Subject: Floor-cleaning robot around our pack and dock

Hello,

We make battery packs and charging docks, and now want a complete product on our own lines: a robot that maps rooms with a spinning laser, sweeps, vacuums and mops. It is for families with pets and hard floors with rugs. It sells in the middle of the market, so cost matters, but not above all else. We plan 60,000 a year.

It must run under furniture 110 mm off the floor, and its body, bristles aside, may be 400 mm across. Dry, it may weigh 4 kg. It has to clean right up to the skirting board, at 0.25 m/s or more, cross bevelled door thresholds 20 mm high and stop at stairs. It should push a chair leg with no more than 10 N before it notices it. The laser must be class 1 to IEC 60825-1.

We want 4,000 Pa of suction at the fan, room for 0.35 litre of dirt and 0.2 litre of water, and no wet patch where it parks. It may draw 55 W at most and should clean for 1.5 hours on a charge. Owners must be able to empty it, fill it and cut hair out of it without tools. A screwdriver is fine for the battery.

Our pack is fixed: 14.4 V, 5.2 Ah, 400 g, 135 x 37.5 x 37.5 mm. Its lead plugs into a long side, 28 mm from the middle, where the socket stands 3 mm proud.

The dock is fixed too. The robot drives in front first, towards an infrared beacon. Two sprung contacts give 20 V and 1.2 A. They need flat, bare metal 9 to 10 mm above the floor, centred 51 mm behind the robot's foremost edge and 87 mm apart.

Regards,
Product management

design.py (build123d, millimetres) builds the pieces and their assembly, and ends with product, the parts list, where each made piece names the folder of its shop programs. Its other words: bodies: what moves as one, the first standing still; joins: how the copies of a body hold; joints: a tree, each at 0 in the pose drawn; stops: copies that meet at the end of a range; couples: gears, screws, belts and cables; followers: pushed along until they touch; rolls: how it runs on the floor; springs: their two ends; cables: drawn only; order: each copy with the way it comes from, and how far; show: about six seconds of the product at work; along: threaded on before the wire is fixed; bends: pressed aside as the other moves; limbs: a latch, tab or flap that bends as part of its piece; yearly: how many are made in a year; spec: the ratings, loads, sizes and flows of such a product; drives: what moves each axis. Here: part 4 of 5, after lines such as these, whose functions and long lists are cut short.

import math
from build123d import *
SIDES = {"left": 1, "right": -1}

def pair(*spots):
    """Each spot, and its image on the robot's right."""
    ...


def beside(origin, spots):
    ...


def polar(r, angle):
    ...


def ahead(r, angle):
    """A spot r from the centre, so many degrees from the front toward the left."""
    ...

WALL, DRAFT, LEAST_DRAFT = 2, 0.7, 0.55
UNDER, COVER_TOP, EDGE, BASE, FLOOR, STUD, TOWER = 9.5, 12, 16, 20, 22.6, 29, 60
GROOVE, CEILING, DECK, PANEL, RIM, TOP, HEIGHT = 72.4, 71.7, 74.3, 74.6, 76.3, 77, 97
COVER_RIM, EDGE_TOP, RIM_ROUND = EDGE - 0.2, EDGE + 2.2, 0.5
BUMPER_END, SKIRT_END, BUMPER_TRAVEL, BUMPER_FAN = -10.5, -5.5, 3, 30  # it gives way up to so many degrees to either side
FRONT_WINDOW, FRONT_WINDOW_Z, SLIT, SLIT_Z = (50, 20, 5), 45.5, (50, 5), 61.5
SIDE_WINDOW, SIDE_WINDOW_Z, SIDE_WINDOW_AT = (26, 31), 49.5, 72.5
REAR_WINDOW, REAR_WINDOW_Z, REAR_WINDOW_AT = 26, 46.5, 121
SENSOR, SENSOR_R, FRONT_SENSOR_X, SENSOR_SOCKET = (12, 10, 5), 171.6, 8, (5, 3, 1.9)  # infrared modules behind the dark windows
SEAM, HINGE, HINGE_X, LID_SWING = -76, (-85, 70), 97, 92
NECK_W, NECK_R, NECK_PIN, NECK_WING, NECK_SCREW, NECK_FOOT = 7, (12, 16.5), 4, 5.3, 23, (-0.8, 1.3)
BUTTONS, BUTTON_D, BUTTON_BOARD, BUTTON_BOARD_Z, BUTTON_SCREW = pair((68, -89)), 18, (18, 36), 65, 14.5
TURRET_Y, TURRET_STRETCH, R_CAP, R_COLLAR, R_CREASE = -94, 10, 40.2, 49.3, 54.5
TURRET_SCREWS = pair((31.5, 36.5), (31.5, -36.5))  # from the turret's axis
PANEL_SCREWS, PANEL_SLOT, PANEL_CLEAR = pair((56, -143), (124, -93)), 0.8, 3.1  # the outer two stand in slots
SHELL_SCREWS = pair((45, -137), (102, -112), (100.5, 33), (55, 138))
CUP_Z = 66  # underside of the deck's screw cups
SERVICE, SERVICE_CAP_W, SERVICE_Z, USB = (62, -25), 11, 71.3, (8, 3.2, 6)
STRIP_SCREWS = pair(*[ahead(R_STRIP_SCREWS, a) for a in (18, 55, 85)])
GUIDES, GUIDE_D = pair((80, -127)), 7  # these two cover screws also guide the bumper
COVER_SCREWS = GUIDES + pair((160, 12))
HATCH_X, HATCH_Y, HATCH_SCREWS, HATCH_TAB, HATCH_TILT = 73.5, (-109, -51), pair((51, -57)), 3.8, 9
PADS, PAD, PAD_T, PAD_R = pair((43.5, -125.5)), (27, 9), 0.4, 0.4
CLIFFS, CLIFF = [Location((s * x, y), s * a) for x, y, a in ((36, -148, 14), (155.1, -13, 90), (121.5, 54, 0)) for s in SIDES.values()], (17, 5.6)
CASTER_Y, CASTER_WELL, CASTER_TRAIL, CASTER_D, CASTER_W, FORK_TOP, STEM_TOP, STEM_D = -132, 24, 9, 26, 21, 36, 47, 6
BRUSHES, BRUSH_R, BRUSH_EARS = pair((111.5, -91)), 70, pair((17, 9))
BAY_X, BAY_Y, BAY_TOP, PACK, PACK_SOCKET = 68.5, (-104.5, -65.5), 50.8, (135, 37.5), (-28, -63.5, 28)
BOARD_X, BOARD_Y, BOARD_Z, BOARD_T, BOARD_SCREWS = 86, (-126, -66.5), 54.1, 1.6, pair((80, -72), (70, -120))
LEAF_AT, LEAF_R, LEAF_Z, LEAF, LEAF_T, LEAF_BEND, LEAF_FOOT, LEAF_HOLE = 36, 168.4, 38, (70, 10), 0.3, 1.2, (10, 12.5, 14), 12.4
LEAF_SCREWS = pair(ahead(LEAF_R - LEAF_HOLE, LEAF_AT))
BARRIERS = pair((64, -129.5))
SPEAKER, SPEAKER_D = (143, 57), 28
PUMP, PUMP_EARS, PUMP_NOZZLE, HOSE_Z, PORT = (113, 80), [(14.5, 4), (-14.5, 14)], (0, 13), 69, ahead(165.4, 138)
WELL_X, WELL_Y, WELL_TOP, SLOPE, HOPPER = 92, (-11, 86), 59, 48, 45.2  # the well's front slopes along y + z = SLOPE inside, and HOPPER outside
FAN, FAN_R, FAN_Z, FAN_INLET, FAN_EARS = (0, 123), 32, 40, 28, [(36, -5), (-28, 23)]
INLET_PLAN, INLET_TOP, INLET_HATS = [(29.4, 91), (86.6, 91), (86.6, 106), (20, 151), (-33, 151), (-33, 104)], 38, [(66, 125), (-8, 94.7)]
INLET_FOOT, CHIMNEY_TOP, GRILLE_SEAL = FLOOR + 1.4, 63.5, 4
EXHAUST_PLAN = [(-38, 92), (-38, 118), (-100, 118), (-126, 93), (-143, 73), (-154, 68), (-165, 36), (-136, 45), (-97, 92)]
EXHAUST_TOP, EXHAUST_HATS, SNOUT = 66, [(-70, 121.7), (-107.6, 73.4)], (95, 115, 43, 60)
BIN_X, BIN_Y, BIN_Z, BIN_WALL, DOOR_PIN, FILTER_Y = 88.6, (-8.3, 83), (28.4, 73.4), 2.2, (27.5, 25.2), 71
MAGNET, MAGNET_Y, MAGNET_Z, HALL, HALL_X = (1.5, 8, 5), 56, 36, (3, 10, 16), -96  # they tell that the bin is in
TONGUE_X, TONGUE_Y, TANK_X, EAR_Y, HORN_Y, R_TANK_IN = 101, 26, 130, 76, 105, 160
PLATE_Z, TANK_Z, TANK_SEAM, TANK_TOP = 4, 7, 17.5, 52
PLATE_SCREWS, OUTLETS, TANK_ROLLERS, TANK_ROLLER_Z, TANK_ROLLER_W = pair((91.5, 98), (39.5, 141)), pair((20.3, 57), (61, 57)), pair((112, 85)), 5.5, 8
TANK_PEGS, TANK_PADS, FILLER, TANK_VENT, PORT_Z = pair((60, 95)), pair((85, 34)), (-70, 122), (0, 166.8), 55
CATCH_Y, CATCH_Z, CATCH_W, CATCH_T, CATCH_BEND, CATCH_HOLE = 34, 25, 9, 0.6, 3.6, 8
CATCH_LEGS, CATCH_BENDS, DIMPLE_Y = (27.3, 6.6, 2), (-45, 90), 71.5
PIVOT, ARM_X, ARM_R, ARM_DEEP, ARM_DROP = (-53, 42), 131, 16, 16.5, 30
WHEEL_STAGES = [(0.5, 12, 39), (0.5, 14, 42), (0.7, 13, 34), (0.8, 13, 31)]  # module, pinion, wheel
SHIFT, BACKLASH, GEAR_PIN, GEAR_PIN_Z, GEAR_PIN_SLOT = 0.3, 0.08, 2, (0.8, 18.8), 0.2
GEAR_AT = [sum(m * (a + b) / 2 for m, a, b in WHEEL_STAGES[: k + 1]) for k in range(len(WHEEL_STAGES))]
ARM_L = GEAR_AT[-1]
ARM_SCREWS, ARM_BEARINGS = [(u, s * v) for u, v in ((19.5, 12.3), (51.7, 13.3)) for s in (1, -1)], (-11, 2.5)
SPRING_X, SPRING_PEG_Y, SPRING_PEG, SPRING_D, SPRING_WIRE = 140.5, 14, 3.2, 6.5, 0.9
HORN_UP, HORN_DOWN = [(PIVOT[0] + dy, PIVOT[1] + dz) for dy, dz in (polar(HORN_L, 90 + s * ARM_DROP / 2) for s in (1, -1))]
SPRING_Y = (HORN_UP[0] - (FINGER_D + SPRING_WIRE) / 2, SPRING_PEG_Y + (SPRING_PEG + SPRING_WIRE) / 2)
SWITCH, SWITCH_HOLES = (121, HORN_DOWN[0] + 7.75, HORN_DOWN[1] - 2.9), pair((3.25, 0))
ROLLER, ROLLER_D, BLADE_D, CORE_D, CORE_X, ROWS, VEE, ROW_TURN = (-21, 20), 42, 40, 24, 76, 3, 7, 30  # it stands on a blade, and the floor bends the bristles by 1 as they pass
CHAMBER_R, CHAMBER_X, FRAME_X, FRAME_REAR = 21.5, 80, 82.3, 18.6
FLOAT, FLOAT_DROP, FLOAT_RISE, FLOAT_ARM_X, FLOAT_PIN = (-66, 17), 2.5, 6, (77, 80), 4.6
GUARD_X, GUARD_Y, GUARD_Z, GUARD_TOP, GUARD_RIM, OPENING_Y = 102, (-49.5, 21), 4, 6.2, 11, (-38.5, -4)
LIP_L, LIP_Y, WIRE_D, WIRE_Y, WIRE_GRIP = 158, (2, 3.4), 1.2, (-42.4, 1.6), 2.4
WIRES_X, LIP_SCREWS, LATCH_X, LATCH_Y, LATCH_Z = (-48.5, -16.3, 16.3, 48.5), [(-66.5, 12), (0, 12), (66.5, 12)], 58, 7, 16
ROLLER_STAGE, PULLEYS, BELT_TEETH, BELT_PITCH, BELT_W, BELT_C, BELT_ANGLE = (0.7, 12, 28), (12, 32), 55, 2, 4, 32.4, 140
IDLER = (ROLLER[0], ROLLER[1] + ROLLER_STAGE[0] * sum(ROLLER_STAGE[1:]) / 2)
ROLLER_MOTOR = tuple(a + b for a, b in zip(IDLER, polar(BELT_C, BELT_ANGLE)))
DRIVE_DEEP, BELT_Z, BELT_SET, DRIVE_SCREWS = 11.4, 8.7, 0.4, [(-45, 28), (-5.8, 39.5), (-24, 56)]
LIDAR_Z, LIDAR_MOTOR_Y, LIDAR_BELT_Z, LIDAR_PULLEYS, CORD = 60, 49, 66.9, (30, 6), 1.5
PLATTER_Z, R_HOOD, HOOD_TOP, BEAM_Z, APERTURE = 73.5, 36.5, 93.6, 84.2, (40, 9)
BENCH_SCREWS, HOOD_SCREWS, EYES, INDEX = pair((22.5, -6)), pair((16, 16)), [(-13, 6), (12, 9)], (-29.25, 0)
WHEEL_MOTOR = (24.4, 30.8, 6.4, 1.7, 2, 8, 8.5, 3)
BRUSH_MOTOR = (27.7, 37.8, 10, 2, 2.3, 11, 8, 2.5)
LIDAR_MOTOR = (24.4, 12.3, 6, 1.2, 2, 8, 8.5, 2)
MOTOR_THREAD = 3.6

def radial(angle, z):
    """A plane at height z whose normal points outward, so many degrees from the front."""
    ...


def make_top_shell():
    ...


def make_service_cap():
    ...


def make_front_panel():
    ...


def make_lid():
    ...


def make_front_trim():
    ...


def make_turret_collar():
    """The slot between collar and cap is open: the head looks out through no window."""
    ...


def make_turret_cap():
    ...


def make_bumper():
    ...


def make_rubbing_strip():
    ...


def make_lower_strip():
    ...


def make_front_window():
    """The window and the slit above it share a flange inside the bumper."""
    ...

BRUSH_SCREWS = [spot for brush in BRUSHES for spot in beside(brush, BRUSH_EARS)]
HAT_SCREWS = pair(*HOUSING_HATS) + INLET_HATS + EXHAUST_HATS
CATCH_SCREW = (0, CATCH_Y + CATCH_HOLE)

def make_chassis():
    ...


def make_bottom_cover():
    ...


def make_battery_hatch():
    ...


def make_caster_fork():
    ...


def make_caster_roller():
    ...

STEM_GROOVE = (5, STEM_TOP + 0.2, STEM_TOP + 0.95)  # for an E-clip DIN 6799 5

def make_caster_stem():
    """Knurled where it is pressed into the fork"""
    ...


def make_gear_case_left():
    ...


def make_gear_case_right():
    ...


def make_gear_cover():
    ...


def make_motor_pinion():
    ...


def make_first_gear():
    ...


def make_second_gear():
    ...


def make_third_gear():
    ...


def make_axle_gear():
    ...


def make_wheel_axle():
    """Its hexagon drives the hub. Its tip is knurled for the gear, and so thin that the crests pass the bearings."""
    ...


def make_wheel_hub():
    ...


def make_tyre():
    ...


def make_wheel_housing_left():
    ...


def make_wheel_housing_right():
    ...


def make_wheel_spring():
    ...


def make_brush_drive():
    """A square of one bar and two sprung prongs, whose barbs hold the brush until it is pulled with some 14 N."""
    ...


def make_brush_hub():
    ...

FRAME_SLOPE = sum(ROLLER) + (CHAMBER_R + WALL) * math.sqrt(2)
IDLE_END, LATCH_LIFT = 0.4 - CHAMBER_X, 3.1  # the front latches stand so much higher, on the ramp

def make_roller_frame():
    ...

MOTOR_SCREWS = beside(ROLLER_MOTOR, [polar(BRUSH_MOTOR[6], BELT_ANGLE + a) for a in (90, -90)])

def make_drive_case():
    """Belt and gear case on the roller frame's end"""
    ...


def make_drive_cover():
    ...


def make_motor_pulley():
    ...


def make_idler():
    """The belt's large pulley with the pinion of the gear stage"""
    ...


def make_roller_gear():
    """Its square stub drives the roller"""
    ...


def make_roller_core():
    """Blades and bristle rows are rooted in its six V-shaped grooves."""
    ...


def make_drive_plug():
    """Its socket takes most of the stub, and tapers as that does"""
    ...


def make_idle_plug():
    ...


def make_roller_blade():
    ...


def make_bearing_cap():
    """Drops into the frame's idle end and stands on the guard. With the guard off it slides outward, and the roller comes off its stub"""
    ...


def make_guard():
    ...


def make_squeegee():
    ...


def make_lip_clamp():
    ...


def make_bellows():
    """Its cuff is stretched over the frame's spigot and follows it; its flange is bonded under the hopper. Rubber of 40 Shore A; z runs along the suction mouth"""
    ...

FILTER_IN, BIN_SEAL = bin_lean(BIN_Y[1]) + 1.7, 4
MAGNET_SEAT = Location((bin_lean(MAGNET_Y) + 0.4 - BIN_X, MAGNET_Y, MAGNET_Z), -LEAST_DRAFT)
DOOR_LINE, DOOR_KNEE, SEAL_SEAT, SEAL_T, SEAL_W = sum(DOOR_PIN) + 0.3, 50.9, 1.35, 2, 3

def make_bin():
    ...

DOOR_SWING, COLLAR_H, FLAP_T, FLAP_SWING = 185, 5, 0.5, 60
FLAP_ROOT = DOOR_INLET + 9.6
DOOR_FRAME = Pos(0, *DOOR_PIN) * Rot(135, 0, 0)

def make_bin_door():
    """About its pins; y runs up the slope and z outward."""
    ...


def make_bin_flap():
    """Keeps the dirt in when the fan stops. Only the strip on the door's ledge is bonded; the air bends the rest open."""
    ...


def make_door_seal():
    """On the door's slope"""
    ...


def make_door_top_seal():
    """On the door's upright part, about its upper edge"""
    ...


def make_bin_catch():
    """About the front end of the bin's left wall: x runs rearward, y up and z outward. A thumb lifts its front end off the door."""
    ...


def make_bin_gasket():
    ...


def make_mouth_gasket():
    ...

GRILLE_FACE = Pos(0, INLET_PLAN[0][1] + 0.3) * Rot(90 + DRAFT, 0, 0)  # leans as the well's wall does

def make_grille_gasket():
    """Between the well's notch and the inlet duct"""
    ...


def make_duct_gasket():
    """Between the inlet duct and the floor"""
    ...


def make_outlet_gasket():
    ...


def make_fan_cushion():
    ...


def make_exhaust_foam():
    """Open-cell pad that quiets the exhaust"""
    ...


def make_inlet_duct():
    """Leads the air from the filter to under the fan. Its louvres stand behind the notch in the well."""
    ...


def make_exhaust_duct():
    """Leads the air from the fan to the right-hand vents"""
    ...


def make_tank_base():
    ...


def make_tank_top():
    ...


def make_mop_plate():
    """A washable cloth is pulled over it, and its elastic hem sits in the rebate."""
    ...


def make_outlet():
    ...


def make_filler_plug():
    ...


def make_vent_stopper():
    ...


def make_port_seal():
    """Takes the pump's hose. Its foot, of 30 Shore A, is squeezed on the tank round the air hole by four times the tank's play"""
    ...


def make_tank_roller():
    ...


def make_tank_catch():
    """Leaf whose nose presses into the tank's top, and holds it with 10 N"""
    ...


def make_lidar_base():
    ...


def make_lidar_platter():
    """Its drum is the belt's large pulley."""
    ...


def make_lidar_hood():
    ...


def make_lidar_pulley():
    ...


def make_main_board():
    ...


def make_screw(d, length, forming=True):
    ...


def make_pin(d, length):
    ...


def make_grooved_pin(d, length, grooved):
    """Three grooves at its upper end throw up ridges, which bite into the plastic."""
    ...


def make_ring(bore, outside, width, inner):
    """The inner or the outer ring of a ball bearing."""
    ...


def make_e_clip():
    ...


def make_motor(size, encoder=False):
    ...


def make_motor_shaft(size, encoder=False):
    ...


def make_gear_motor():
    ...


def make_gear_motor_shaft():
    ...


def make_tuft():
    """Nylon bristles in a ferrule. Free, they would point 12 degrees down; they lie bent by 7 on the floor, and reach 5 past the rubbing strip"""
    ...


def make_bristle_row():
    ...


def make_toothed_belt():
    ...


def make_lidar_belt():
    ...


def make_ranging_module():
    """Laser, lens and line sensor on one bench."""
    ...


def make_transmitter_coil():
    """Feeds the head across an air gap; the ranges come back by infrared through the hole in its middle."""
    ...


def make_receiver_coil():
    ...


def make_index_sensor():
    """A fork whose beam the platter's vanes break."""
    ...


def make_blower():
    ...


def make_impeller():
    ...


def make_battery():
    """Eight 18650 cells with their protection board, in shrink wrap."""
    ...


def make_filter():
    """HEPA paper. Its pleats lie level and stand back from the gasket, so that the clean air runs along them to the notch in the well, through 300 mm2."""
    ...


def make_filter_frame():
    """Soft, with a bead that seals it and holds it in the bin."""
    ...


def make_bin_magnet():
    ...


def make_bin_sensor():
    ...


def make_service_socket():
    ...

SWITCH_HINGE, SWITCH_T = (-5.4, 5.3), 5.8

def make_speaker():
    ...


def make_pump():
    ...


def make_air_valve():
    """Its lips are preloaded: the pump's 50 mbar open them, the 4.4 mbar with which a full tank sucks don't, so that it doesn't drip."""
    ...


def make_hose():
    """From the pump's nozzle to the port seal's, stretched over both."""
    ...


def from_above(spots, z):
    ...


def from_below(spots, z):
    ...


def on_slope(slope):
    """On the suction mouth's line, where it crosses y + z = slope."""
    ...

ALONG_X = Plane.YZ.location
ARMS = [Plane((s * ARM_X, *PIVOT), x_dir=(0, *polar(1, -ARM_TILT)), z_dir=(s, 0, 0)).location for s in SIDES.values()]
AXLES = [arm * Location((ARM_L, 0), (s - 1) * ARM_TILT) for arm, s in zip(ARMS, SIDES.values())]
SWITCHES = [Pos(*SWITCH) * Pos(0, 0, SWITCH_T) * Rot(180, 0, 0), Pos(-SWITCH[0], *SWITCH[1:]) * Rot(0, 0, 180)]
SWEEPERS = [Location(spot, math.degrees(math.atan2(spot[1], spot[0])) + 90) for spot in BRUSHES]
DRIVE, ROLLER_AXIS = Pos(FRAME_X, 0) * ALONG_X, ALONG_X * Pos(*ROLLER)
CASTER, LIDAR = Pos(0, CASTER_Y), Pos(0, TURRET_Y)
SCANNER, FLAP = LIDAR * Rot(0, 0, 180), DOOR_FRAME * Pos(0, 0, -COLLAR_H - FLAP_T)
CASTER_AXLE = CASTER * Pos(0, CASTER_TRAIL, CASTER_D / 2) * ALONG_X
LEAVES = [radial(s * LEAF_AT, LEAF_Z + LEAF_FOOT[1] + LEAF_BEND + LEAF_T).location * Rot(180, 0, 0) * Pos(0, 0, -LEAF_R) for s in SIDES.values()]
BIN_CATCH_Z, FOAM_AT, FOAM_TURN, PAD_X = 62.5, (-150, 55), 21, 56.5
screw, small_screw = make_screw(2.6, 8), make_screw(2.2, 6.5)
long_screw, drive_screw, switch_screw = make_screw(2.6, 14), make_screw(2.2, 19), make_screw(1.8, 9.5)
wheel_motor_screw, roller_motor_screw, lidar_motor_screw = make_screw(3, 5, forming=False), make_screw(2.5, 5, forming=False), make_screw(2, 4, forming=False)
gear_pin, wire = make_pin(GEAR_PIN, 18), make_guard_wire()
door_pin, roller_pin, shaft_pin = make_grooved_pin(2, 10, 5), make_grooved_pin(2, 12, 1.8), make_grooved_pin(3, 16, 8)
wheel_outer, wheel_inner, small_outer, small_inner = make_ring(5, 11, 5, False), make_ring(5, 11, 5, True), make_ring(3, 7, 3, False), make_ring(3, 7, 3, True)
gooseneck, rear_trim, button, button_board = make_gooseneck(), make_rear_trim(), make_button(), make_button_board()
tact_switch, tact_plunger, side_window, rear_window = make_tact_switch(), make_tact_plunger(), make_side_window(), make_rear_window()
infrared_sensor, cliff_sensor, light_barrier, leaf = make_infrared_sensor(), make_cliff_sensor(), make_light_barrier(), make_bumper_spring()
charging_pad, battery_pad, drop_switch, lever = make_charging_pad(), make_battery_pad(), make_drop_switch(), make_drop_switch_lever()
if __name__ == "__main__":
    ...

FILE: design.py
    gear_cover, wheel_motor, wheel_shaft = make_gear_cover(), make_motor(WHEEL_MOTOR, encoder=True), make_motor_shaft(WHEEL_MOTOR, encoder=True)
    motor_pinion, first_gear, second_gear, third_gear, axle_gear = make_motor_pinion(), make_first_gear(), make_second_gear(), make_third_gear(), make_axle_gear()
    axle, hub, tyre, spring = make_wheel_axle(), make_wheel_hub(), make_tyre(), make_wheel_spring()
    gear_motor, gear_shaft, brush_drive, brush_hub, tuft = make_gear_motor(), make_gear_motor_shaft(), make_brush_drive(), make_brush_hub(), make_tuft()
    blade, bristles, outlet, tank_roller = make_roller_blade(), make_bristle_row(), make_outlet(), make_tank_roller()

    assembly = Compound(children=[
        Pos() * make_chassis(),  # Chassis-1
        Pos() * make_bottom_cover(),  # Bottom cover-1
        *[at * screw for at in from_below(COVER_SCREWS, COVER_RIM - WALL)],  # Cover screw
        Pos() * make_battery_hatch(),  # Battery hatch-1
        *[at * screw for at in from_below(HATCH_SCREWS, UNDER + 0.8)],  # Hatch screw
        Pos(0, sum(BAY_Y) / 2, COVER_TOP + PACK[1] / 2) * make_battery(),  # Battery-1
        *[at * battery_pad for at in from_above(pair((PAD_X, sum(BAY_Y) / 2)), BAY_TOP - 2)],  # Battery pad
        *[at * Rot(0, 0, 90) * charging_pad for at in from_above(PADS, UNDER - 0.2)],  # Charging pad
        *[at * cliff_sensor for at in CLIFFS],  # Cliff sensor
        Pos(0, 0, BOARD_Z) * make_main_board(),  # Main board-1
        *[at * screw for at in from_above(BOARD_SCREWS, BOARD_Z + BOARD_T)],  # Board screw
        Pos(*SPEAKER, FLOOR + 3.5) * make_speaker(),  # Speaker-1
        Pos(*PUMP) * make_pump(),  # Pump-1
        *[at * screw for at in from_above(beside(PUMP, PUMP_EARS), STUD + WALL)],  # Pump screw
        Pos(*PORT) * make_port_seal(),  # Port seal-1
        Pos() * make_hose(),  # Hose-1
        *[at * screw for at in from_above(HAT_SCREWS, STUD + WALL)],  # Stud screw
        # Top
        Pos() * make_top_shell(),  # Top shell-1
        *[at * screw for at in from_below(SHELL_SCREWS, TOWER - WALL)],  # Shell screw
        Pos() * make_service_cap(),  # Service cap-1
        Pos(*SERVICE) * make_service_socket(),  # Service socket-1
        Pos() * make_front_panel(),  # Front panel-1
        *[at * screw for at in from_below(PANEL_SCREWS, CUP_Z)],  # Panel screw
        Pos() * make_lid(),  # Lid-1
        *[Pos(s * HINGE_X, *HINGE) * gooseneck for s in SIDES.values()],  # Gooseneck
        *[at * small_screw for at in from_below(pair((HINGE_X, HINGE[0] + NECK_SCREW)), HINGE[1] + NECK_FOOT[0])],  # Lid screw
        *[Rot(0, 0, -s * 47) * rear_trim for s in SIDES.values()],  # Rear trim
        *[Rot(0, 0, s * REAR_WINDOW_AT) * rear_window for s in SIDES.values()],  # Rear window
        *[Pos(*spot) * button for spot in BUTTONS],  # Button
        *[at * button_board for at in from_above(BUTTONS, BUTTON_BOARD_Z)],  # Button board
        *[at * tact_switch for at in from_above(BUTTONS, BUTTON_BOARD_Z + BOARD_T)],  # Tact switch
        *[at * tact_plunger for at in from_above(BUTTONS, BUTTON_BOARD_Z + BOARD_T)],  # Tact plunger
        *[at * small_screw for spot in BUTTONS for at in from_below(beside(spot, [(0, BUTTON_SCREW), (0, -BUTTON_SCREW)]), BUTTON_BOARD_Z)],  # Button screw
        LIDAR * make_turret_collar(),  # Turret collar-1
        LIDAR * make_turret_cap(),  # Turret cap-1
        *[LIDAR * at * long_screw for at in from_below(TURRET_SCREWS, LIDAR_Z)],  # Turret screw
        # Lidar
        LIDAR * make_lidar_base(),  # Lidar base-1
        LIDAR * Pos(0, 0, LIDAR_Z + 3) * make_ring(20, 32, 7, False),  # Lidar bearing outer-1
        LIDAR * Pos(0, 0, LIDAR_Z + 3) * make_ring(20, 32, 7, True),  # Lidar bearing inner-1
        LIDAR * make_transmitter_coil(),  # Transmitter coil-1
        SCANNER * make_receiver_coil(),  # Receiver coil-1
        LIDAR * Pos(*INDEX) * make_index_sensor(),  # Index sensor-1
        SCANNER * make_lidar_platter(),  # Lidar platter-1
        SCANNER * make_ranging_module(),  # Ranging module-1
        *[SCANNER * at * small_screw for at in from_above(BENCH_SCREWS, PLATTER_Z + 1.5)],  # Bench screw
        SCANNER * make_lidar_hood(),  # Lidar hood-1
        *[SCANNER * at * small_screw for at in from_below(HOOD_SCREWS, PLATTER_Z - WALL)],  # Hood screw
        LIDAR * Pos(0, LIDAR_MOTOR_Y, LIDAR_Z) * make_motor(LIDAR_MOTOR),  # Lidar motor-1
        LIDAR * Pos(0, LIDAR_MOTOR_Y, LIDAR_Z) * make_motor_shaft(LIDAR_MOTOR),  # Lidar motor shaft-1
        *[LIDAR * at * lidar_motor_screw for at in from_above(pair((LIDAR_MOTOR[6], LIDAR_MOTOR_Y)), LIDAR_Z + WALL)],  # Lidar motor screw
        LIDAR * Pos(0, LIDAR_MOTOR_Y) * make_lidar_pulley(),  # Lidar pulley-1
        LIDAR * Location((0, 0, LIDAR_BELT_Z), 90) * make_lidar_belt(),  # Lidar belt-1
        # Bumper
        Pos() * make_bumper(),  # Bumper-1
        Pos() * make_rubbing_strip(),  # Rubbing strip-1
        Pos() * make_front_trim(),  # Front trim-1
        Pos() * make_lower_strip(),  # Lower strip-1
        *[at * small_screw for at in from_below(STRIP_SCREWS, EDGE_TOP - 0.3)],  # Strip screw
        Pos() * make_front_window(),  # Front window-1
        *[Rot(0, 0, s * SIDE_WINDOW_AT) * side_window for s in SIDES.values()],  # Side window
        *[radial(0, FRONT_WINDOW_Z).location * Pos(s * FRONT_SENSOR_X, 0) * infrared_sensor for s in SIDES.values()],  # Infrared sensor
        *[radial(s * SIDE_WINDOW_AT, SIDE_WINDOW_Z).location * infrared_sensor for s in SIDES.values()],  # Infrared sensor
        *[radial(s * REAR_WINDOW_AT, REAR_WINDOW_Z).location * infrared_sensor for s in SIDES.values()],  # Infrared sensor
        *[at * leaf for at in LEAVES],  # Bumper spring
        *[at * screw for at in from_above(LEAF_SCREWS, LEAF_Z + LEAF_T)],  # Leaf screw
        *[Pos(*spot) * light_barrier for spot in BARRIERS],  # Light barrier
        *[at * screw for at in from_above(BARRIERS, STUD + WALL)],  # Barrier screw
        # Drive wheels
        Pos() * make_wheel_housing_left(),  # Wheel housing left-1
        Pos() * make_wheel_housing_right(),  # Wheel housing right-1
        ARMS[0] * make_gear_case_left(),  # Gear case left-1
        ARMS[1] * make_gear_case_right(),  # Gear case right-1
        *[arm * gear_cover for arm in ARMS],  # Gear cover
        *[arm * at * small_screw for arm in ARMS for at in from_above(ARM_SCREWS, ARM_DEEP + WALL - 0.9)],  # Gear cover screw
        *[arm * Rot(0, 0, 90) * wheel_motor for arm in ARMS],  # Wheel motor
        *[arm * wheel_shaft for arm in ARMS],  # Wheel motor shaft
        *[arm * Pos(0, s * WHEEL_MOTOR[6], WALL) * wheel_motor_screw for arm in ARMS for s in (1, -1)],  # Wheel motor screw
        *[arm * motor_pinion for arm in ARMS],  # Motor pinion
        *[arm * Pos(u, 0, GEAR_PIN_Z[0]) * gear_pin for arm in ARMS for u in GEAR_AT[:-1]],  # Gear pin
        *[arm * Pos(GEAR_AT[0], 0) * first_gear for arm in ARMS],  # First gear
        *[arm * Pos(GEAR_AT[1], 0) * second_gear for arm in ARMS],  # Second gear
        *[arm * Pos(GEAR_AT[2], 0) * third_gear for arm in ARMS],  # Third gear
        *[arm * Pos(ARM_L, 0) * axle_gear for arm in ARMS],  # Axle gear
        *[at * Pos(0, 0, z) * wheel_outer for at in AXLES for z in ARM_BEARINGS],  # Wheel bearing outer
        *[at * Pos(0, 0, z) * wheel_inner for at in AXLES for z in ARM_BEARINGS],  # Wheel bearing inner
        *[at * axle for at in AXLES],  # Wheel axle
        *[at * hub for at in AXLES],  # Wheel hub
        *[at * tyre for at in AXLES],  # Tyre
        *[Pos(s * SPRING_X, SPRING_Y[0], HORN_UP[1]) * Rot(-90, 0, 90) * spring for s in SIDES.values()],  # Wheel spring
        *[at * drop_switch for at in SWITCHES],  # Drop switch
        *[at * lever for at in SWITCHES],  # Drop switch lever
        *[at * switch_screw for spot in pair(SWITCH[:2]) for at in from_above(beside(spot, SWITCH_HOLES), SWITCH[2] + SWITCH_T)],  # Switch screw
        # Caster
        CASTER * make_caster_fork(),  # Caster fork-1
        CASTER * make_caster_stem(),  # Caster stem-1
        CASTER * Pos(0, 0, STEM_GROOVE[1]) * make_e_clip(),  # Caster clip-1
        CASTER_AXLE * make_caster_roller(),  # Caster roller-1
        CASTER_AXLE * Pos(0, 0, -17.5) * make_grooved_pin(3, 35, 6),  # Caster pin-1
        # Side brushes
        *[Pos(*spot) * gear_motor for spot in BRUSHES],  # Brush motor
        *[at * screw for at in from_above(BRUSH_SCREWS, STUD + WALL)],  # Brush motor screw
        *[at * gear_shaft for at in SWEEPERS],  # Brush motor shaft
        SWEEPERS[0] * brush_drive,  # Brush drive left-1
        SWEEPERS[1] * brush_drive,  # Brush drive right-1
        *[at * brush_hub for at in SWEEPERS],  # Brush hub
        *[at * Rot(0, 0, turn) * tuft for at in SWEEPERS for turn in (0, 180)],  # Tuft
        # Main roller
        Pos() * make_roller_frame(),  # Roller frame-1
        DRIVE * make_drive_case(),  # Drive case-1
        DRIVE * make_drive_cover(),  # Drive cover-1
        *[DRIVE * at * drive_screw for at in from_above(DRIVE_SCREWS[:2], DRIVE_DEEP + 1.8)],  # Drive screw
        DRIVE * Pos(*DRIVE_SCREWS[2], DRIVE_DEEP + 1.8) * small_screw,  # Drive cover screw-1
        DRIVE * Location(ROLLER_MOTOR, BELT_ANGLE + 90) * make_motor(BRUSH_MOTOR),  # Roller motor-1
        DRIVE * Pos(*ROLLER_MOTOR) * make_motor_shaft(BRUSH_MOTOR),  # Roller motor shaft-1
        *[DRIVE * at * roller_motor_screw for at in from_above(MOTOR_SCREWS, WALL)],  # Roller motor screw
        DRIVE * Pos(*ROLLER_MOTOR) * make_motor_pulley(),  # Motor pulley-1
        DRIVE * Location((*ROLLER_MOTOR, BELT_Z), BELT_ANGLE + 180) * make_toothed_belt(),  # Toothed belt-1
        DRIVE * Pos(*IDLER) * make_idler(),  # Idler-1
        DRIVE * Pos(*IDLER) * make_pin(3, 14),  # Idler pin-1
        DRIVE * Pos(*ROLLER) * make_roller_gear(),  # Roller gear-1
        DRIVE * Pos(*ROLLER, -2) * make_ring(10, 15, 4, False),  # Stub bearing outer-1
        DRIVE * Pos(*ROLLER, -2) * make_ring(10, 15, 4, True),  # Stub bearing inner-1
        *[at * shaft_pin for at in (DRIVE * Pos(*ROLLER, DRIVE_DEEP + 3) * Rot(180, 0, 0), ROLLER_AXIS * Pos(0, 0, IDLE_END - 6.5))],  # Roller pin
        *[at * small_outer for at in (DRIVE * Pos(*ROLLER, DRIVE_DEEP), ROLLER_AXIS * Pos(0, 0, IDLE_END - 6.5))],  # Roller bearing outer
        *[at * small_inner for at in (DRIVE * Pos(*ROLLER, DRIVE_DEEP), ROLLER_AXIS * Pos(0, 0, IDLE_END - 6.5))],  # Roller bearing inner
        ROLLER_AXIS * Rot(0, 0, ROW_TURN) * make_roller_core(),  # Roller core-1
        ROLLER_AXIS * Pos(0, 0, CORE_X) * make_drive_plug(),  # Drive plug-1
        ROLLER_AXIS * Pos(0, 0, -CORE_X) * Rot(180, 0, 0) * make_idle_plug(),  # Idle plug-1
        *[ROLLER_AXIS * Rot(0, 0, ROW_TURN + k * 360 / ROWS) * blade for k in range(ROWS)],  # Roller blade
        *[ROLLER_AXIS * Rot(0, 0, ROW_TURN + (k + 0.5) * 360 / ROWS) * bristles for k in range(ROWS)],  # Bristle row
        ROLLER_AXIS * Pos(0, 0, IDLE_END) * make_bearing_cap(),  # Bearing cap-1
        Pos() * make_guard(),  # Guard-1
        *[Pos(x, 0, GUARD_TOP - WIRE_D / 2) * Rot(-90, 0, 0) * wire for x in WIRES_X],  # Guard wire
        Pos() * make_squeegee(),  # Squeegee-1
        Pos() * make_lip_clamp(),  # Lip clamp-1
        *[at * small_screw for at in from_below(LIP_SCREWS, GUARD_Z + 2)],  # Lip screw
        # Air path
        on_slope(FRAME_SLOPE) * make_bellows(),  # Bellows-1
        on_slope(SLOPE) * make_mouth_gasket(),  # Mouth gasket-1
        Pos() * make_bin(),  # Bin-1
        DOOR_FRAME * make_bin_door(),  # Bin door-1
        *[DOOR_FRAME * Rot(0, -s * 90, 0) * Pos(0, 0, 0.3 - BIN_X) * door_pin for s in SIDES.values()],  # Door pin
        FLAP * make_bin_flap(),  # Bin flap-1
        DOOR_FRAME * Pos(0, 0, -0.15 - SEAL_T) * make_door_seal(),  # Door seal-1
        DOOR_FRAME * Pos(0, DOOR_KNEE, -0.15) * Rot(135, 0, 0) * Pos(0, -11.1) * make_door_top_seal(),  # Door top seal-1
        Location((BIN_X, BIN_Y[0], BIN_CATCH_Z), LEAST_DRAFT) * ALONG_X * make_bin_catch(),  # Bin catch-1
        Plane.XZ.offset(-BIN_Y[1]).location * make_filter(),  # Filter-1
        Plane.XZ.offset(-BIN_Y[1]).location * make_filter_frame(),  # Filter frame-1
        Plane.XZ.offset(-BIN_Y[1] - BIN_SEAL).location * make_bin_gasket(),  # Bin gasket-1
        MAGNET_SEAT * make_bin_magnet(),  # Bin magnet-1
        Pos(HALL_X, MAGNET_Y, FLOOR) * make_bin_sensor(),  # Bin sensor-1
        Pos() * make_inlet_duct(),  # Inlet duct-1
        GRILLE_FACE * make_grille_gasket(),  # Grille gasket-1
        Pos(0, 0, INLET_FOOT - 2) * make_duct_gasket(),  # Duct gasket-1
        Pos(*FAN, INLET_TOP) * make_fan_cushion(),  # Fan cushion-1
        Pos(*FAN) * make_blower(),  # Blower-1
        Pos(*FAN) * make_impeller(),  # Impeller-1
        *[at * screw for at in from_above(beside(FAN, FAN_EARS), FAN_Z + 6)],  # Blower screw
        Pos(EXHAUST_PLAN[0][0] - 1, 0) * ALONG_X * make_outlet_gasket(),  # Outlet gasket-1
        Pos() * make_exhaust_duct(),  # Exhaust duct-1
        Location((*FOAM_AT, FLOOR), FOAM_TURN) * ALONG_X * make_exhaust_foam(),  # Exhaust foam-1
        # Water
        Pos() * make_tank_base(),  # Tank base-1
        Pos() * make_tank_top(),  # Tank top-1
        Pos(*FILLER) * make_filler_plug(),  # Filler plug-1
        Pos(*TANK_VENT) * make_vent_stopper(),  # Vent stopper-1
        Pos(*PORT) * make_air_valve(),  # Air valve-1
        Pos() * make_mop_plate(),  # Mop plate-1
        *[at * small_screw for at in from_below(PLATE_SCREWS, PLATE_Z + 1.9)],  # Plate screw
        *[Pos(*spot) * outlet for spot in OUTLETS],  # Outlet
        *[at * ALONG_X * tank_roller for at in from_above(TANK_ROLLERS, TANK_ROLLER_Z)],  # Tank roller
        *[at * Rot(0, s * 90, 0) * Pos(0, 0, -5.6) * roller_pin for at, s in zip(from_above(TANK_ROLLERS, TANK_ROLLER_Z), SIDES.values())],  # Tank roller pin
        Pos() * make_tank_catch(),  # Tank catch-1
        Pos(*CATCH_SCREW, CATCH_Z + CATCH_T) * make_screw(2.2, 5),  # Catch screw-1
    ])

# ---------------------------------------------------------------- the product

WHITE, GREY, BLACK, NATURAL, SMOKE = "#f4f4f4 plastic", "#9c9a9d plastic", "#1c1c1e plastic", "#e9e6da plastic", "#151517 plastic"
MADE = {
    ("ABS", BLACK): ["Chassis", "Bottom cover", "Battery hatch", "Lower strip", "Wheel hub", "Roller frame", "Drive case", "Drive cover", "Drive plug", "Idle plug",
                     "Bearing cap", "Guard", "Lip clamp", "Inlet duct", "Exhaust duct", "Mop plate", "Lidar base", "Lidar platter", "Brush hub"],
    ("ABS", WHITE): ["Top shell", "Button"],
    ("PC-ABS", WHITE): ["Front panel", "Lid", "Turret collar", "Turret cap", "Bumper"],
    ("ABS", "#4b4d52 plastic"): ["Tank base", "Tank top"],
    ("ABS", GREY): ["Front trim", "Rear trim", "Roller core"],
    ("ABS", "#0c2f7a plastic"): ["Lidar hood"],
    ("PC", SMOKE): ["Front window", "Side window", "Rear window"],
    ("PC", "clear"): ["Bin", "Bin door"],
    ("PC", "#d8321e plastic"): ["Bin catch"],
    ("PA6-GF30", BLACK): ["Wheel housing left", "Wheel housing right", "Gear case left", "Gear case right", "Gear cover"],
    ("PA6-GF30", WHITE): ["Gooseneck"],
    ("PA6-GF30", NATURAL): ["Third gear", "Axle gear"],  # all gears are greased
    ("acetal (POM)", NATURAL): ["Motor pinion", "First gear", "Second gear", "Motor pulley", "Idler", "Roller gear", "Lidar pulley"],
    ("acetal (POM)", BLACK): ["Caster fork", "Caster roller", "Tank roller"],
    ("TPE", "#c9c9c6 rubber"): ["Tyre"],
    ("rubber EPDM", "#d4d4d1 rubber"): ["Rubbing strip"],
    ("TPU", "#6a3fa0 rubber"): ["Roller blade"],
    ("rubber EPDM", "black rubber"): ["Squeegee", "Bellows"],
    ("rubber EPDM", "#ececec rubber"): ["Bin flap"],
    ("silicone", "#b9b9b9 rubber"): ["Outlet", "Filler plug", "Vent stopper", "Port seal", "Service cap"],
    ("foam", "#2a2a2a rubber"): ["Battery pad", "Bin gasket", "Mouth gasket", "Door seal", "Door top seal", "Grille gasket", "Duct gasket", "Outlet gasket", "Fan cushion", "Exhaust foam"],
    ("stainless spring steel 301", "stainless steel"): ["Bumper spring", "Tank catch"],
    ("stainless steel 304", "stainless steel"): ["Guard wire"],  # drawn spring hard
    ("spring steel", "zinc steel"): ["Wheel spring"],
    ("cold-heading steel C10C", "zinc steel"): ["Wheel axle", "Caster stem"],
    ("brass C260", "nickel"): ["Charging pad"],
    ("FR4", "green"): ["Main board", "Button board"],
}
STANDARD = {
    "TAPPING 2.6x8": ["Cover screw", "Hatch screw", "Board screw", "Pump screw", "Stud screw", "Shell screw", "Panel screw", "Leaf screw", "Barrier screw", "Brush motor screw", "Blower screw"],
    "TAPPING 2.2x6.5": ["Button screw", "Bench screw", "Hood screw", "Strip screw", "Gear cover screw", "Drive cover screw", "Lip screw", "Plate screw", "Lid screw"],
    "TAPPING 2.6x14": ["Turret screw"], "TAPPING 2.2x19": ["Drive screw"], "TAPPING 2.2x5": ["Catch screw"], "TAPPING 1.8x9.5": ["Switch screw"],
    "ISO7045 M3x5": ["Wheel motor screw"], "ISO7045 M2.5x5": ["Roller motor screw"], "ISO7045 M2x4": ["Lidar motor screw"],  # with a locking patch
    "DIN6799 5": ["Caster clip"], "ISO2338 2x18": ["Gear pin"], "ISO2338 3x14": ["Idler pin"],
    "BEARING 685": ["Wheel bearing outer", "Wheel bearing inner"], "BEARING 683": ["Roller bearing outer", "Roller bearing inner"],
    "BEARING 6804": ["Lidar bearing outer", "Lidar bearing inner"],
}
UNITS = {  # what is sold as a unit: its pieces, each with material, finish and grams
    "lithium-ion pack 4S2P 18650, 14.4 V 5200 mAh, with protection board and thermistor": [("Battery", "PVC", "#2a62c8 plastic", 400)],
    "DC motor 370, 12 V 6000 rpm 4 W, with knurled shaft and Hall encoder": [("Wheel motor", "steel", "zinc steel", 56), ("Wheel motor shaft", "steel", "steel", 2)],
    "DC motor 385, 12 V 9500 rpm 10 W, with knurled shaft": [("Roller motor", "steel", "zinc steel", 76), ("Roller motor shaft", "steel", "steel", 0.5)],
    "DC motor 300, 5 V 1700 rpm 0.3 W, with knurled shaft": [("Lidar motor", "steel", "zinc steel", 21), ("Lidar motor shaft", "steel", "steel", 0.3)],
    "gear motor 12 V 180 rpm 1 W": [("Brush motor", "steel", "zinc steel", 44), ("Brush motor shaft", "steel", "steel", 1.8)],
    "brushless motor 14.4 V 30 W with driver, in a blower of 4000 Pa": [("Blower", "PBT-GF30", BLACK, 135), ("Impeller", "PBT-GF30", NATURAL, 12)],
    "diaphragm air pump 5 V 0.5 W": [("Pump", "ABS", BLACK, 16)],
    "half-length grooved pin ISO 8745, 2 x 10": [("Door pin", "stainless steel 304", "stainless steel", 0.25)],
    "half-length grooved pin ISO 8745, 3 x 16": [("Roller pin", "stainless steel 304", "stainless steel", 0.9)],
    "axle pin 2 x 12, grooved at one end": [("Tank roller pin", "stainless steel 304", "stainless steel", 0.3)],
    "axle pin 3 x 35, grooved at one end": [("Caster pin", "stainless steel 304", "stainless steel", 1.9)],
    "silicone duckbill valve for a 2.5 mm hole, opens at 25 mbar": [("Air valve", "silicone", "#e8e8e4 rubber", 0.05)],
    "silicone hose 2.5 x 4.5": [("Hose", "silicone", "#e8e8e4 rubber", 0.7)],
    "loudspeaker 28 mm, 8 ohm 1 W": [("Speaker", "steel", "black paint", 7)],
    "laser triangulation module 5 V 1 W, class 1": [("Ranging module", "PC", BLACK, 14)],
    "inductive power transmitter 5 V 1.5 W, with infrared data receiver": [("Transmitter coil", "PC", BLACK, 4)],
    "inductive power receiver 5 V 1 W, with infrared data sender": [("Receiver coil", "PC", BLACK, 2)],
    "slotted photo-interrupter 3.3 V, slot 2.4": [("Index sensor", "PC", BLACK, 0.3)],
    "Hall switch 3.3 V, cased, with lead": [("Bin sensor", "PC", BLACK, 0.8)],
    "neodymium magnet 8 x 5 x 1.5": [("Bin magnet", "steel", "nickel", 0.45)],
    "USB micro-B panel socket, with lead": [("Service socket", "PBT-GF30", BLACK, 0.8)],
    "infrared proximity and beacon sensor 3.3 V": [("Infrared sensor", "PC", BLACK, 1.5)],
    "infrared cliff sensor 3.3 V": [("Cliff sensor", "PC", SMOKE, 2)],
    "slotted light barrier 3.3 V": [("Light barrier", "PC", BLACK, 1.5)],
    "subminiature lever microswitch 30 V 0.1 A": [("Drop switch", "PBT-GF30", BLACK, 0.6), ("Drop switch lever", "stainless steel 304", "stainless steel", 0.1)],
    "tactile switch 6 x 6 x 7, 32 V 50 mA": [("Tact switch", "PA6", BLACK, 0.25), ("Tact plunger", "PA6", BLACK, 0.05)],
    "ball bearing 6700 ZZ, 10 x 15 x 4": [("Stub bearing outer", "steel", "steel", 1.3), ("Stub bearing inner", "steel", "steel", 0.6)],
    f"timing belt GT2, {BELT_TEETH} teeth, {BELT_W} wide": [("Toothed belt", "rubber", "black rubber", 0.6)],
    "round belt NBR 1.5 x 207": [("Lidar belt", "rubber", "black rubber", 0.5)],
    "pleated filter H11, 172 x 40 x 12": [("Filter", "paper", "white paint", 4), ("Filter frame", "TPE", "#ececec rubber", 14)],
    "nylon bristle tuft, 50 long, set 12 degrees down in a 3 mm ferrule": [("Tuft", "PA6", "#2b2b2b plastic", 0.4)],
    "nylon strip brush, 152 long": [("Bristle row", "PA6", "#3a3a3c plastic", 3)],
}

pieces = {name: {"folder": name.lower().replace(" ", "_"), "material": material, "finish": finish} for (material, finish), names in MADE.items() for name in names}
pieces |= {f"Brush drive {side}": {"folder": "brush_drive", "material": "acetal (POM)", "finish": colour} for side, colour in zip(SIDES, ("#e3c01c plastic", "#1f6fd0 plastic"))}
pieces |= {name: {"bought": bought} for bought, names in STANDARD.items() for name in names}
pieces |= {name: {"bought": bought, "material": material, "finish": finish, "grams": grams} for bought, parts in UNITS.items() for name, material, finish, grams in parts}
for name in ("Bumper spring", "Tank catch", "Bin catch", "Tuft"):
    pieces[name]["flexible"] = True
for name, size, pitch in (("Wheel motor", WHEEL_MOTOR, 0.5), ("Roller motor", BRUSH_MOTOR, 0.45), ("Lidar motor", LIDAR_MOTOR, 0.4)):
    pieces[name]["threads"] = [{"male": False, "d": size[7], "pitch": pitch, "from": [x, y, 0], "to": [x, y, -MOTOR_THREAD]} for x, y in pair((size[6], 0))]

UP, DOWN, LEFT, RIGHT, REAR, FRONT = [0, 0, 1], [0, 0, -1], [1, 0, 0], [-1, 0, 0], [0, 1, 0], [0, -1, 0]
UPHILL, DOWNHILL = [0, *polar(1, 45)], [0, *polar(1, 225)]


def one(*names, n=1):
    return [f"{name}-{n}" for name in names]


def every(name, count, set_no=1):
    """So many copies of a piece; set_no 2 gives the next so many."""
    return [f"{name}-{(set_no - 1) * count + k + 1}" for k in range(count)]


def put(copies, way=UP, travel=30):
    return {"put": [copies] if isinstance(copies, str) else copies, "from": way, "travel": travel}


def group(name, first, *steps):
    return {"group": name, "steps": [{"put": [first] if isinstance(first, str) else first}, *steps]}


def hinge(name, on, at, axis, **more):
    return {"name": name, "type": "hinge", "on": on, "moves": name, "at": list(at.position if isinstance(at, Location) else at), "axis": axis, **more}


def slide(name, at, axis, travel, **more):
    return {"name": name, "type": "slide", "on": "chassis", "moves": name, "at": list(at), "axis": axis, "range": [0, travel], **more}


def stop(joint, at, *between):
    return {"joint": joint, "at": at, "between": list(between)}


def drive(joint, motor, rotor, n, rated, peak, rpm):
    return {"joint": joint, "by": one(motor, rotor, n=n), "rated": rated, "peak": peak, "speed": 6 * rpm}


def joined(how, *couples):
    return [[a if "-" in a else a + "-1", b if "-" in b else b + "-1", how] for a, b in couples]


bodies = {
    "chassis": one("Chassis"),
    "lid": one("Lid") + every("Gooseneck", 2) + every("Lid screw", 2),
    "lidar": one("Lidar platter", "Lidar bearing inner", "Receiver coil", "Ranging module", "Lidar hood") + every("Bench screw", 2) + every("Hood screw", 2),
    "lidar rotor": one("Lidar motor shaft", "Lidar pulley"),
    "bumper": one("Bumper", "Rubbing strip", "Front trim", "Lower strip", "Front window") + every("Side window", 2) + every("Infrared sensor", 4) + every("Strip screw", len(STRIP_SCREWS)),
    "caster": one("Caster fork", "Caster stem", "Caster clip", "Caster pin"),
    "caster roller": one("Caster roller"),
    "roller frame": one("Roller frame", "Drive case", "Drive cover", "Drive cover screw", "Roller motor", "Toothed belt", "Idler pin", "Stub bearing outer", "Bearing cap", "Guard", "Squeegee", "Lip clamp")
    + every("Drive screw", 2) + every("Roller motor screw", 2) + every("Roller bearing outer", 2) + every("Guard wire", len(WIRES_X)) + every("Lip screw", len(LIP_SCREWS)),
    "roller": one("Roller core", "Drive plug", "Idle plug", "Roller gear", "Stub bearing inner") + every("Roller pin", 2) + every("Roller bearing inner", 2)
    + every("Roller blade", ROWS) + every("Bristle row", ROWS),
    "idler": one("Idler"),
    "roller rotor": one("Roller motor shaft", "Motor pulley"),
    "fan": one("Impeller"),
    "service cap": one("Service cap"),
    "bin": one("Bin", "Bin catch", "Filter", "Filter frame", "Bin gasket", "Bin magnet"),
    "bin door": one("Bin door", "Bin flap", "Door seal", "Door top seal") + every("Door pin", 2),
    "tank": one("Tank base", "Tank top", "Filler plug", "Vent stopper", "Air valve", "Mop plate") + every("Plate screw", len(PLATE_SCREWS)) + every("Outlet", len(OUTLETS)) + every("Tank roller pin", 2),
}
joins = [
    *joined("weld", ("Tank top", "Tank base")),  # on a hot plate, which melts both flat rims all round; the pegs locate them
    *joined("glue", ("Turret cap", "Turret collar"), ("Service socket", "Top shell"), ("Bin magnet", "Bin"), ("Bin sensor", "Chassis"),
            ("Front trim", "Bumper"), ("Front window", "Bumper"), ("Rubbing strip", "Bumper"), ("Drive plug", "Roller core"), ("Idle plug", "Roller core"), ("Bellows", "Chassis"),
            ("Mouth gasket", "Chassis"), ("Bin gasket", "Filter frame"), ("Bin flap", "Bin door"), ("Door seal", "Bin door"), ("Door top seal", "Bin door"), ("Bin catch", "Bin"),
            ("Outlet gasket", "Blower"), ("Fan cushion", "Inlet duct"), ("Grille gasket", "Inlet duct"), ("Duct gasket", "Inlet duct"), ("Exhaust foam", "Exhaust duct"), ("Speaker", "Chassis"),
            ("Lidar bearing outer", "Lidar base"), ("Lidar bearing inner", "Lidar platter"), ("Transmitter coil", "Lidar base"), ("Receiver coil", "Lidar platter"), ("Index sensor", "Lidar base"),
            ("Roller bearing outer-2", "Bearing cap"), *[(row, "Roller core") for row in every("Roller blade", ROWS) + every("Bristle row", ROWS)]),
    *joined("press", ("Hose", "Pump"), ("Hose", "Port seal"), ("Port seal", "Chassis"), ("Lidar pulley", "Lidar motor shaft"), ("Caster stem", "Caster fork"),
            ("Caster pin", "Caster fork"), ("Motor pulley", "Roller motor shaft"), ("Idler pin", "Drive case"), ("Stub bearing outer", "Drive case"), ("Stub bearing inner", "Roller gear"),
            ("Roller pin-1", "Roller gear"), ("Roller pin-2", "Idle plug"), ("Roller bearing outer-1", "Drive cover"), ("Roller bearing inner-2", "Roller pin-2"),
            ("Filter frame", "Bin"), ("Filler plug", "Tank top"), ("Vent stopper", "Tank top"), ("Air valve", "Tank top"), *[(nozzle, "Tank base") for nozzle in every("Outlet", len(OUTLETS))],
            *[(sensor, "Chassis") for sensor in every("Cliff sensor", len(CLIFFS))]),
    *joined("snap", ("Guard", "Roller frame"), ("Caster clip", "Caster stem")),  # the guard's barbs are ramped, so that a pull takes it off
]
joints = [
    hinge("lid", "chassis", (0, *HINGE), LEFT, range=[0, LID_SWING], holds_by="hand"),  # and leans past centre in place of a detent
    hinge("lidar", "chassis", (0, TURRET_Y, LIDAR_BELT_Z), UP),
    hinge("lidar rotor", "chassis", (0, TURRET_Y + LIDAR_MOTOR_Y, LIDAR_BELT_Z), UP),
    slide("bumper", (0, GUIDES[0][1], EDGE), REAR, BUMPER_TRAVEL),
    hinge("caster", "chassis", (0, CASTER_Y, FORK_TOP), UP),
    hinge("caster roller", "caster", CASTER_AXLE, LEFT),
    hinge("roller frame", "chassis", (0, *FLOAT), LEFT, range=[-FLOAT_DROP, FLOAT_RISE], holds_by="load", lifted=True),  # its weight lies on the roller, which follows the floor 2 down and 4.7 up
    hinge("roller", "roller frame", (0, *ROLLER), LEFT),
    hinge("idler", "roller frame", (FRAME_X + BELT_Z, *IDLER), LEFT),
    hinge("roller rotor", "roller frame", (FRAME_X + BELT_Z, *ROLLER_MOTOR), LEFT),
    hinge("fan", "chassis", (*FAN, SNOUT[3]), UP),
    slide("bin", (0, sum(BIN_Y) / 2, FLOOR), UP, 125, comes_out=True, after={"lid": LID_SWING}, holds_by="hand"),  # its gasket's friction and the shut lid keep it in
    hinge("bin door", "bin", (0, *DOOR_PIN), LEFT, range=[0, DOOR_SWING], after={"lid": LID_SWING, "bin": 125}, holds_by=one("Bin catch", "Bin door")),
    slide("service cap", (*SERVICE, SERVICE_Z), UP, 15, comes_out=True, after={"lid": LID_SWING}, holds_by=one("Service cap", "Top shell")),
    slide("tank", (0, EAR_Y, TANK_SEAM), REAR, 150, comes_out=True, holds_by=one("Tank catch", "Tank top")),
]
stops = [stop("lid", 0, "Lid-1", "Top shell-1"), stop("lid", LID_SWING, "Gooseneck-1", "Top shell-1"), stop("bumper", 0, "Lower strip-1", "Chassis-1"),
         stop("bumper", BUMPER_TRAVEL, "Lower strip-1", "Chassis-1"), stop("roller frame", -FLOAT_DROP, "Roller frame-1", "Bottom cover-1"),
         stop("roller frame", FLOAT_RISE, "Roller frame-1", "Chassis-1"), stop("bin", 0, "Bin-1", "Chassis-1"), stop("bin door", 0, "Bin door-1", "Bin-1"),
         stop("bin door", DOOR_SWING, "Bin door-1", "Bin-1")]
couples = [
    {"follows": "lidar rotor", "drive": "lidar", "between": one("Lidar pulley", "Lidar platter"), "belt": "Lidar belt-1"},
    {"follows": "idler", "drive": "roller", "ratio": -ROLLER_STAGE[2] / ROLLER_STAGE[1], "between": one("Idler", "Roller gear")},
    {"follows": "roller rotor", "drive": "idler", "between": one("Motor pulley", "Idler"), "belt": "Toothed belt-1"},
]
drives = [drive("roller", "Roller motor", "Roller motor shaft", 1, 0.05, 0.2, 1300), drive("lidar", "Lidar motor", "Lidar motor shaft", 1, 0.0025, 0.008, 330),
          drive("fan", "Blower", "Impeller", 1, 0.011, 0.02, 19000)]
CATCH_ROOT = CATCH_SCREW[1] + 2.5
limbs = [{"name": "tank catch", "of": "Tank catch-1", "box": [[-CATCH_W, CATCH_ROOT, TANK_SEAM], [CATCH_W, DIMPLE_Y + 6, STUD]], "at": [0, CATCH_ROOT, CATCH_Z], "axis": LEFT, "range": [0, 3.5]},
         {"name": "bin flap", "of": "Bin flap-1", "box": [[-40, 0, -1], [40, FLAP_ROOT, 1]], "at": list((FLAP * Pos(0, FLAP_ROOT)).position), "axis": LEFT, "range": [0, FLAP_SWING]}]
followers = [{"joint": "tank catch", "between": ["tank catch", "Tank top-1"], "toward": -1}]
springs, wheel_modules, button_sets = [], [], []
bends = [one("Bin catch", "Bin door"), one("Bellows", "Roller frame")]

for n, (side, s) in enumerate(SIDES.items(), 1):
    arm, case, housing = f"{side} arm", f"Gear case {side}-1", f"Wheel housing {side}-1"
    out, inward = [s, 0, 0], [-s, 0, 0]
    pins, outers, inners = every("Gear pin", 3, n), every("Wheel bearing outer", 2, n), every("Wheel bearing inner", 2, n)
    train = [(f"{side} {body}", f"{piece}-{n}") for body, piece in (("rotor", "Motor pinion"), ("first gear", "First gear"), ("second gear", "Second gear"), ("third gear", "Third gear"), ("wheel", "Axle gear"))]
    bodies[arm] = [case, *one("Gear cover", "Wheel motor", n=n), *every("Gear cover screw", len(ARM_SCREWS), n), *every("Wheel motor screw", 2, n), *pins, *outers]
    bodies |= {body: [gear_copy] for body, gear_copy in train}
    bodies[f"{side} rotor"] += one("Wheel motor shaft", n=n)
    bodies[f"{side} wheel"] += one("Wheel axle", "Wheel hub", "Tyre", n=n) + inners
    bodies |= {f"{side} drop switch": one("Drop switch lever", n=n), f"{side} button": one("Button", "Tact plunger", n=n), f"{side} tank roller": one("Tank roller", n=n),
               f"{side} brush": [f"Brush drive {side}-1", *one("Brush motor shaft", "Brush hub", n=n), *every("Tuft", 2, n)]}
    joints += [
        hinge(arm, "chassis", ARMS[n - 1], RIGHT, range=[0, ARM_DROP], lifted=True),
        *[hinge(body, arm, ARMS[n - 1] * Pos(u, 0), LEFT) for (body, _), u in zip(train, [0, *GEAR_AT])],
        hinge(f"{side} drop switch", "chassis", SWITCHES[n - 1] * Pos(*SWITCH_HINGE, SWITCH_T / 2), [0, 0, s], range=[0, 10.5]),
        hinge(f"{side} brush", "chassis", (*BRUSHES[n - 1], EDGE), [0, 0, -s]),
        hinge(f"{side} tank roller", "tank", (*TANK_ROLLERS[n - 1], TANK_ROLLER_Z), LEFT),
        slide(f"{side} button", (*BUTTONS[n - 1], PANEL), DOWN, 0.3, holds_by=one("Tact switch", "Tact plunger", n=n)),
    ]
    stops += [stop(arm, 0, case, housing), stop(arm, ARM_DROP, case, housing), *[stop(f"{side} button", end, *one("Tact plunger", "Tact switch", n=n)) for end in (0, 0.3)]]
    couples += [{"follows": small[0], "drive": large[0], "ratio": -stage[2] / stage[1], "between": [small[1], large[1]]} for small, large, stage in zip(train, train[1:], WHEEL_STAGES)][::-1]
    followers += [{"joint": f"{side} drop switch", "between": [f"Drop switch lever-{n}", case], "toward": -1}]
    springs += [{"copy": f"Wheel spring-{n}", "from": [arm, [s * SPRING_X, SPRING_Y[0], HORN_UP[1]]], "to": ["chassis", [s * SPRING_X, SPRING_Y[1], HORN_UP[1]]]}]
    bends += [[f"Bumper spring-{n}", "Bumper-1"]]
    drives += [drive(f"{side} wheel", "Wheel motor", "Wheel motor shaft", n, 0.24, 0.8, 82), drive(f"{side} brush", "Brush motor", "Brush motor shaft", n, 0.03, 0.1, 180)]
    joins += [
        *joined("press", *[(part, case) for part in pins + outers], one("Motor pinion", "Wheel motor shaft", n=n), one("Axle gear", "Wheel axle", n=n), one("Wheel hub", "Wheel axle", n=n),
                (f"Brush drive {side}", f"Brush motor shaft-{n}"), (f"Door pin-{n}", "Bin door"), (f"Tank roller pin-{n}", "Tank base")),
        *joined("glue", (f"Side window-{n}", "Bumper"), (f"Rear window-{n}", "Top shell"), (f"Rear trim-{n}", "Top shell"), (f"Battery pad-{n}", "Chassis"), one("Button", "Tact plunger", n=n),
                (f"Infrared sensor-{n}", "Front window"), (f"Infrared sensor-{n + 2}", f"Side window-{n}"), (f"Infrared sensor-{n + 4}", f"Rear window-{n}"),
                *[(tuft, f"Brush hub-{n}") for tuft in every("Tuft", 2, n)]),
        *joined("snap", (f"Brush hub-{n}", f"Brush drive {side}")), *joined("solder", one("Tact switch", "Button board", n=n)), *joined("overmould", one("Tyre", "Wheel hub", n=n)),
    ]
    wheel_modules += [
        group(f"{side} wheel", f"Wheel hub-{n}", put(f"Tyre-{n}", out), put(f"Wheel axle-{n}", inward, 45)),
        group(arm, case, put(one("Wheel motor", "Wheel motor shaft", n=n), inward, 45), put(every("Wheel motor screw", 2, n), out), put(f"Motor pinion-{n}", out), put(pins, out),
              put([outers[0], inners[0]], inward), put([outers[1], inners[1]], out), *[put(gear_copy, out) for _, gear_copy in train[1:4]], put(f"@{side} wheel", inward, 45),
              put(f"Axle gear-{n}", out), put(f"Gear cover-{n}", out), put(every("Gear cover screw", len(ARM_SCREWS), n), out)),
        put(f"@{arm}", UP, 90), put(housing, UP, 70), put(one("Drop switch", "Drop switch lever", n=n)), put(every("Switch screw", 2, n)), put(f"Wheel spring-{n}"),
        put(one("Brush motor", "Brush motor shaft", n=n), UP, 70), put(f"Brush drive {side}-1", DOWN),
    ]
    button_sets += [group(f"{side} button", f"Button board-{n}", put(one("Tact switch", "Tact plunger", n=n)), put(f"Button-{n}")), put(f"@{side} button", DOWN, 60)]


def glazed(name, first, angle):
    """Steps that set the left and the right window into their wall from outside, and a sensor into each from inside."""
    return [put(copy, [*ahead(way, s * angle), 0], 20) for n, s in enumerate(SIDES.values()) for copy, way in ((f"{name}-{n + 1}", 1), (f"Infrared sensor-{first + n}", -1))]


order = [
    {"put": one("Chassis")},
    *wheel_modules,
    put(every("Brush motor screw", len(BRUSH_SCREWS)), UP, 60),
    group("caster", "Caster fork-1", put("Caster stem-1", DOWN, 50), put("Caster roller-1", DOWN), put("Caster pin-1", LEFT, 45)),
    put("@caster", DOWN, 50), put("Caster clip-1", RIGHT, 14),
    put(every("Battery pad", 2), DOWN, 40), put("Mouth gasket-1", UP, 50), put("Bellows-1", DOWNHILL, 20), put("Port seal-1", DOWN, 45),
    put("Tank catch-1", UP, 50), put("Catch screw-1", UP, 50),
    group("inlet", "Inlet duct-1", put("Duct gasket-1", DOWN), put("Grille gasket-1", FRONT)), put("@inlet", UP, 50),
    group("exhaust", "Exhaust duct-1", put("Exhaust foam-1", DOWN, 50)), put("@exhaust", UP, 55), put(every("Stud screw", len(HAT_SCREWS)), UP, 55),
    put("Fan cushion-1"), group("blower", one("Blower", "Impeller"), put("Outlet gasket-1", RIGHT)), put("@blower", UP, 40), put(every("Blower screw", 2), UP, 40),
    put(one("Speaker", "Pump") + every("Light barrier", 2) + every("Bumper spring", 2), UP, 55),
    put(every("Pump screw", 2) + every("Barrier screw", 2) + every("Leaf screw", 2), UP, 55),
    put("Hose-1"), put("Bin sensor-1", UP, 50), put("Main board-1"), put(every("Board screw", len(BOARD_SCREWS))),
    # All that hangs on the looms is fitted and plugged in while the main board lies open
    put(every("Charging pad", 2) + every("Cliff sensor", len(CLIFFS)), DOWN),
    group("bumper", "Bumper-1", put("Rubbing strip-1", FRONT, 170), put("Front trim-1"), put("Front window-1", REAR), put(every("Infrared sensor", 2), REAR),
          *glazed("Side window", 3, SIDE_WINDOW_AT)),
    put("@bumper", FRONT, 170), put("Lower strip-1", DOWN), put(every("Strip screw", len(STRIP_SCREWS)), DOWN),
    group("roller", "Roller core-1", put("Drive plug-1", LEFT), put("Idle plug-1", RIGHT), put("Roller pin-2", RIGHT),
          *[put(row, [0, *polar(1, ROW_TURN + (k + 0.5 * half) * 360 / ROWS)]) for half, name in enumerate(("Roller blade", "Bristle row")) for k, row in enumerate(every(name, ROWS))],
          put("Bearing cap-1", RIGHT), put(one("Roller bearing outer", "Roller bearing inner", n=2), RIGHT)),
    group("drive cover", "Drive cover-1", put(one("Roller bearing outer", "Roller bearing inner"), RIGHT)),
    group("roller drive", "Drive case-1", put(one("Roller motor", "Roller motor shaft"), RIGHT, 20), put(every("Roller motor screw", 2), LEFT), put("Motor pulley-1", LEFT),
          put(one("Stub bearing outer", "Stub bearing inner"), LEFT), put("Roller gear-1", LEFT), put(one("Roller pin", "Idler pin"), LEFT), put("Idler-1", LEFT), put("Toothed belt-1", LEFT),
          put("@drive cover", LEFT), put("Drive cover screw-1", LEFT)),
    group("guard", "Guard-1", {"put": every("Guard wire", len(WIRES_X)), "path": [[0, WIRE_GRIP + 0.2, 0], [0, 0, 20]]}, put("Squeegee-1"), put("Lip clamp-1"), put(every("Lip screw", len(LIP_SCREWS)), DOWN)),
    group("roller module", "Roller frame-1", put("@roller", DOWN, 45), put("@roller drive", LEFT, 45), put(every("Drive screw", 2), LEFT), put("@guard", DOWN)),
    {"put": ["@roller module"], "path": [[0, 0, -11], [0, 6.5, 0], [0, 0, -70]]},  # its motor passes behind the hatch's lugs
    group("bin door", "Bin door-1", put("Bin flap-1", UPHILL), put("Door seal-1", UPHILL), put("Door top seal-1", REAR)),
    group("filter", one("Filter frame", "Filter"), put("Bin gasket-1", REAR)),
    group("bin", "Bin-1", put("@bin door", DOWNHILL), put("Door pin-1", LEFT, 15), put("Door pin-2", RIGHT, 15), put("Bin catch-1", LEFT), put("Bin magnet-1", RIGHT), put("@filter", REAR)),
    group("lidar head", "Lidar platter-1", put("Receiver coil-1", DOWN), put("Ranging module-1"), put(every("Bench screw", 2)),  # the coil is plugged into the module before the hood shuts it in
          put("Lidar hood-1"), put(every("Hood screw", 2), DOWN)),
    group("lidar", "Lidar base-1", put(one("Lidar bearing outer", "Lidar bearing inner")), put(one("Index sensor", "Transmitter coil"), DOWN), put("@lidar head"),
          put(one("Lidar motor", "Lidar motor shaft"), DOWN), put(every("Lidar motor screw", 2)), put("Lidar pulley-1"), {"put": one("Lidar belt"), "in_place": "wound"}),
    group("lid", "Lid-1", put(every("Gooseneck", 2), DOWN), put(every("Lid screw", 2), DOWN), put("Front panel-1", FRONT, 40)),
    group("turret", "Turret collar-1", put("Turret cap-1")),
    group("top", "Top shell-1", put(every("Rear trim", 2) + one("Service cap")), put("Service socket-1", DOWN), *glazed("Rear window", 5, REAR_WINDOW_AT),
          put("@bin", UP, 60),
          put("@lid"), put(every("Panel screw", len(PANEL_SCREWS)), DOWN), *button_sets, put(every("Button screw", 4), DOWN), put("@turret"), put("@lidar", DOWN, 75),
          put(every("Turret screw", len(TURRET_SCREWS)), DOWN)),
    put("@top", UP, 70),  # its own leads are plugged in while it is held 100 above the board; their loops then fold away
    put(every("Shell screw", len(SHELL_SCREWS)), DOWN, 60),
    put("Bottom cover-1", DOWN, 40), put(every("Cover screw", len(COVER_SCREWS)), DOWN), put("Battery-1", DOWN, 55),
    {"put": one("Battery hatch"), "turn": {"at": [0, HATCH_Y[0], UNDER], "axis": LEFT, "angle": -HATCH_TILT}, "path": [[0, *polar(HATCH_TAB + 0.3, -HATCH_TILT)], [0, 0, -30]]},
    put(every("Hatch screw", 2), DOWN),
    *[step for n, side in enumerate(SIDES, 1) for step in (group(f"{side} brush", f"Brush hub-{n}", put(every("Tuft", 2, n), DOWN)), put(f"@{side} brush", DOWN))],
    group("tank top", "Tank top-1", put("Air valve-1", DOWN, 45)),
    group("tank", "Tank base-1", put(every("Tank roller", 2), DOWN), put("Tank roller pin-1", LEFT), put("Tank roller pin-2", RIGHT), put(every("Outlet", len(OUTLETS)), DOWN),
          put("@tank top"), put(one("Filler plug", "Vent stopper")), put("Mop plate-1", DOWN), put(every("Plate screw", len(PLATE_SCREWS)), DOWN)),
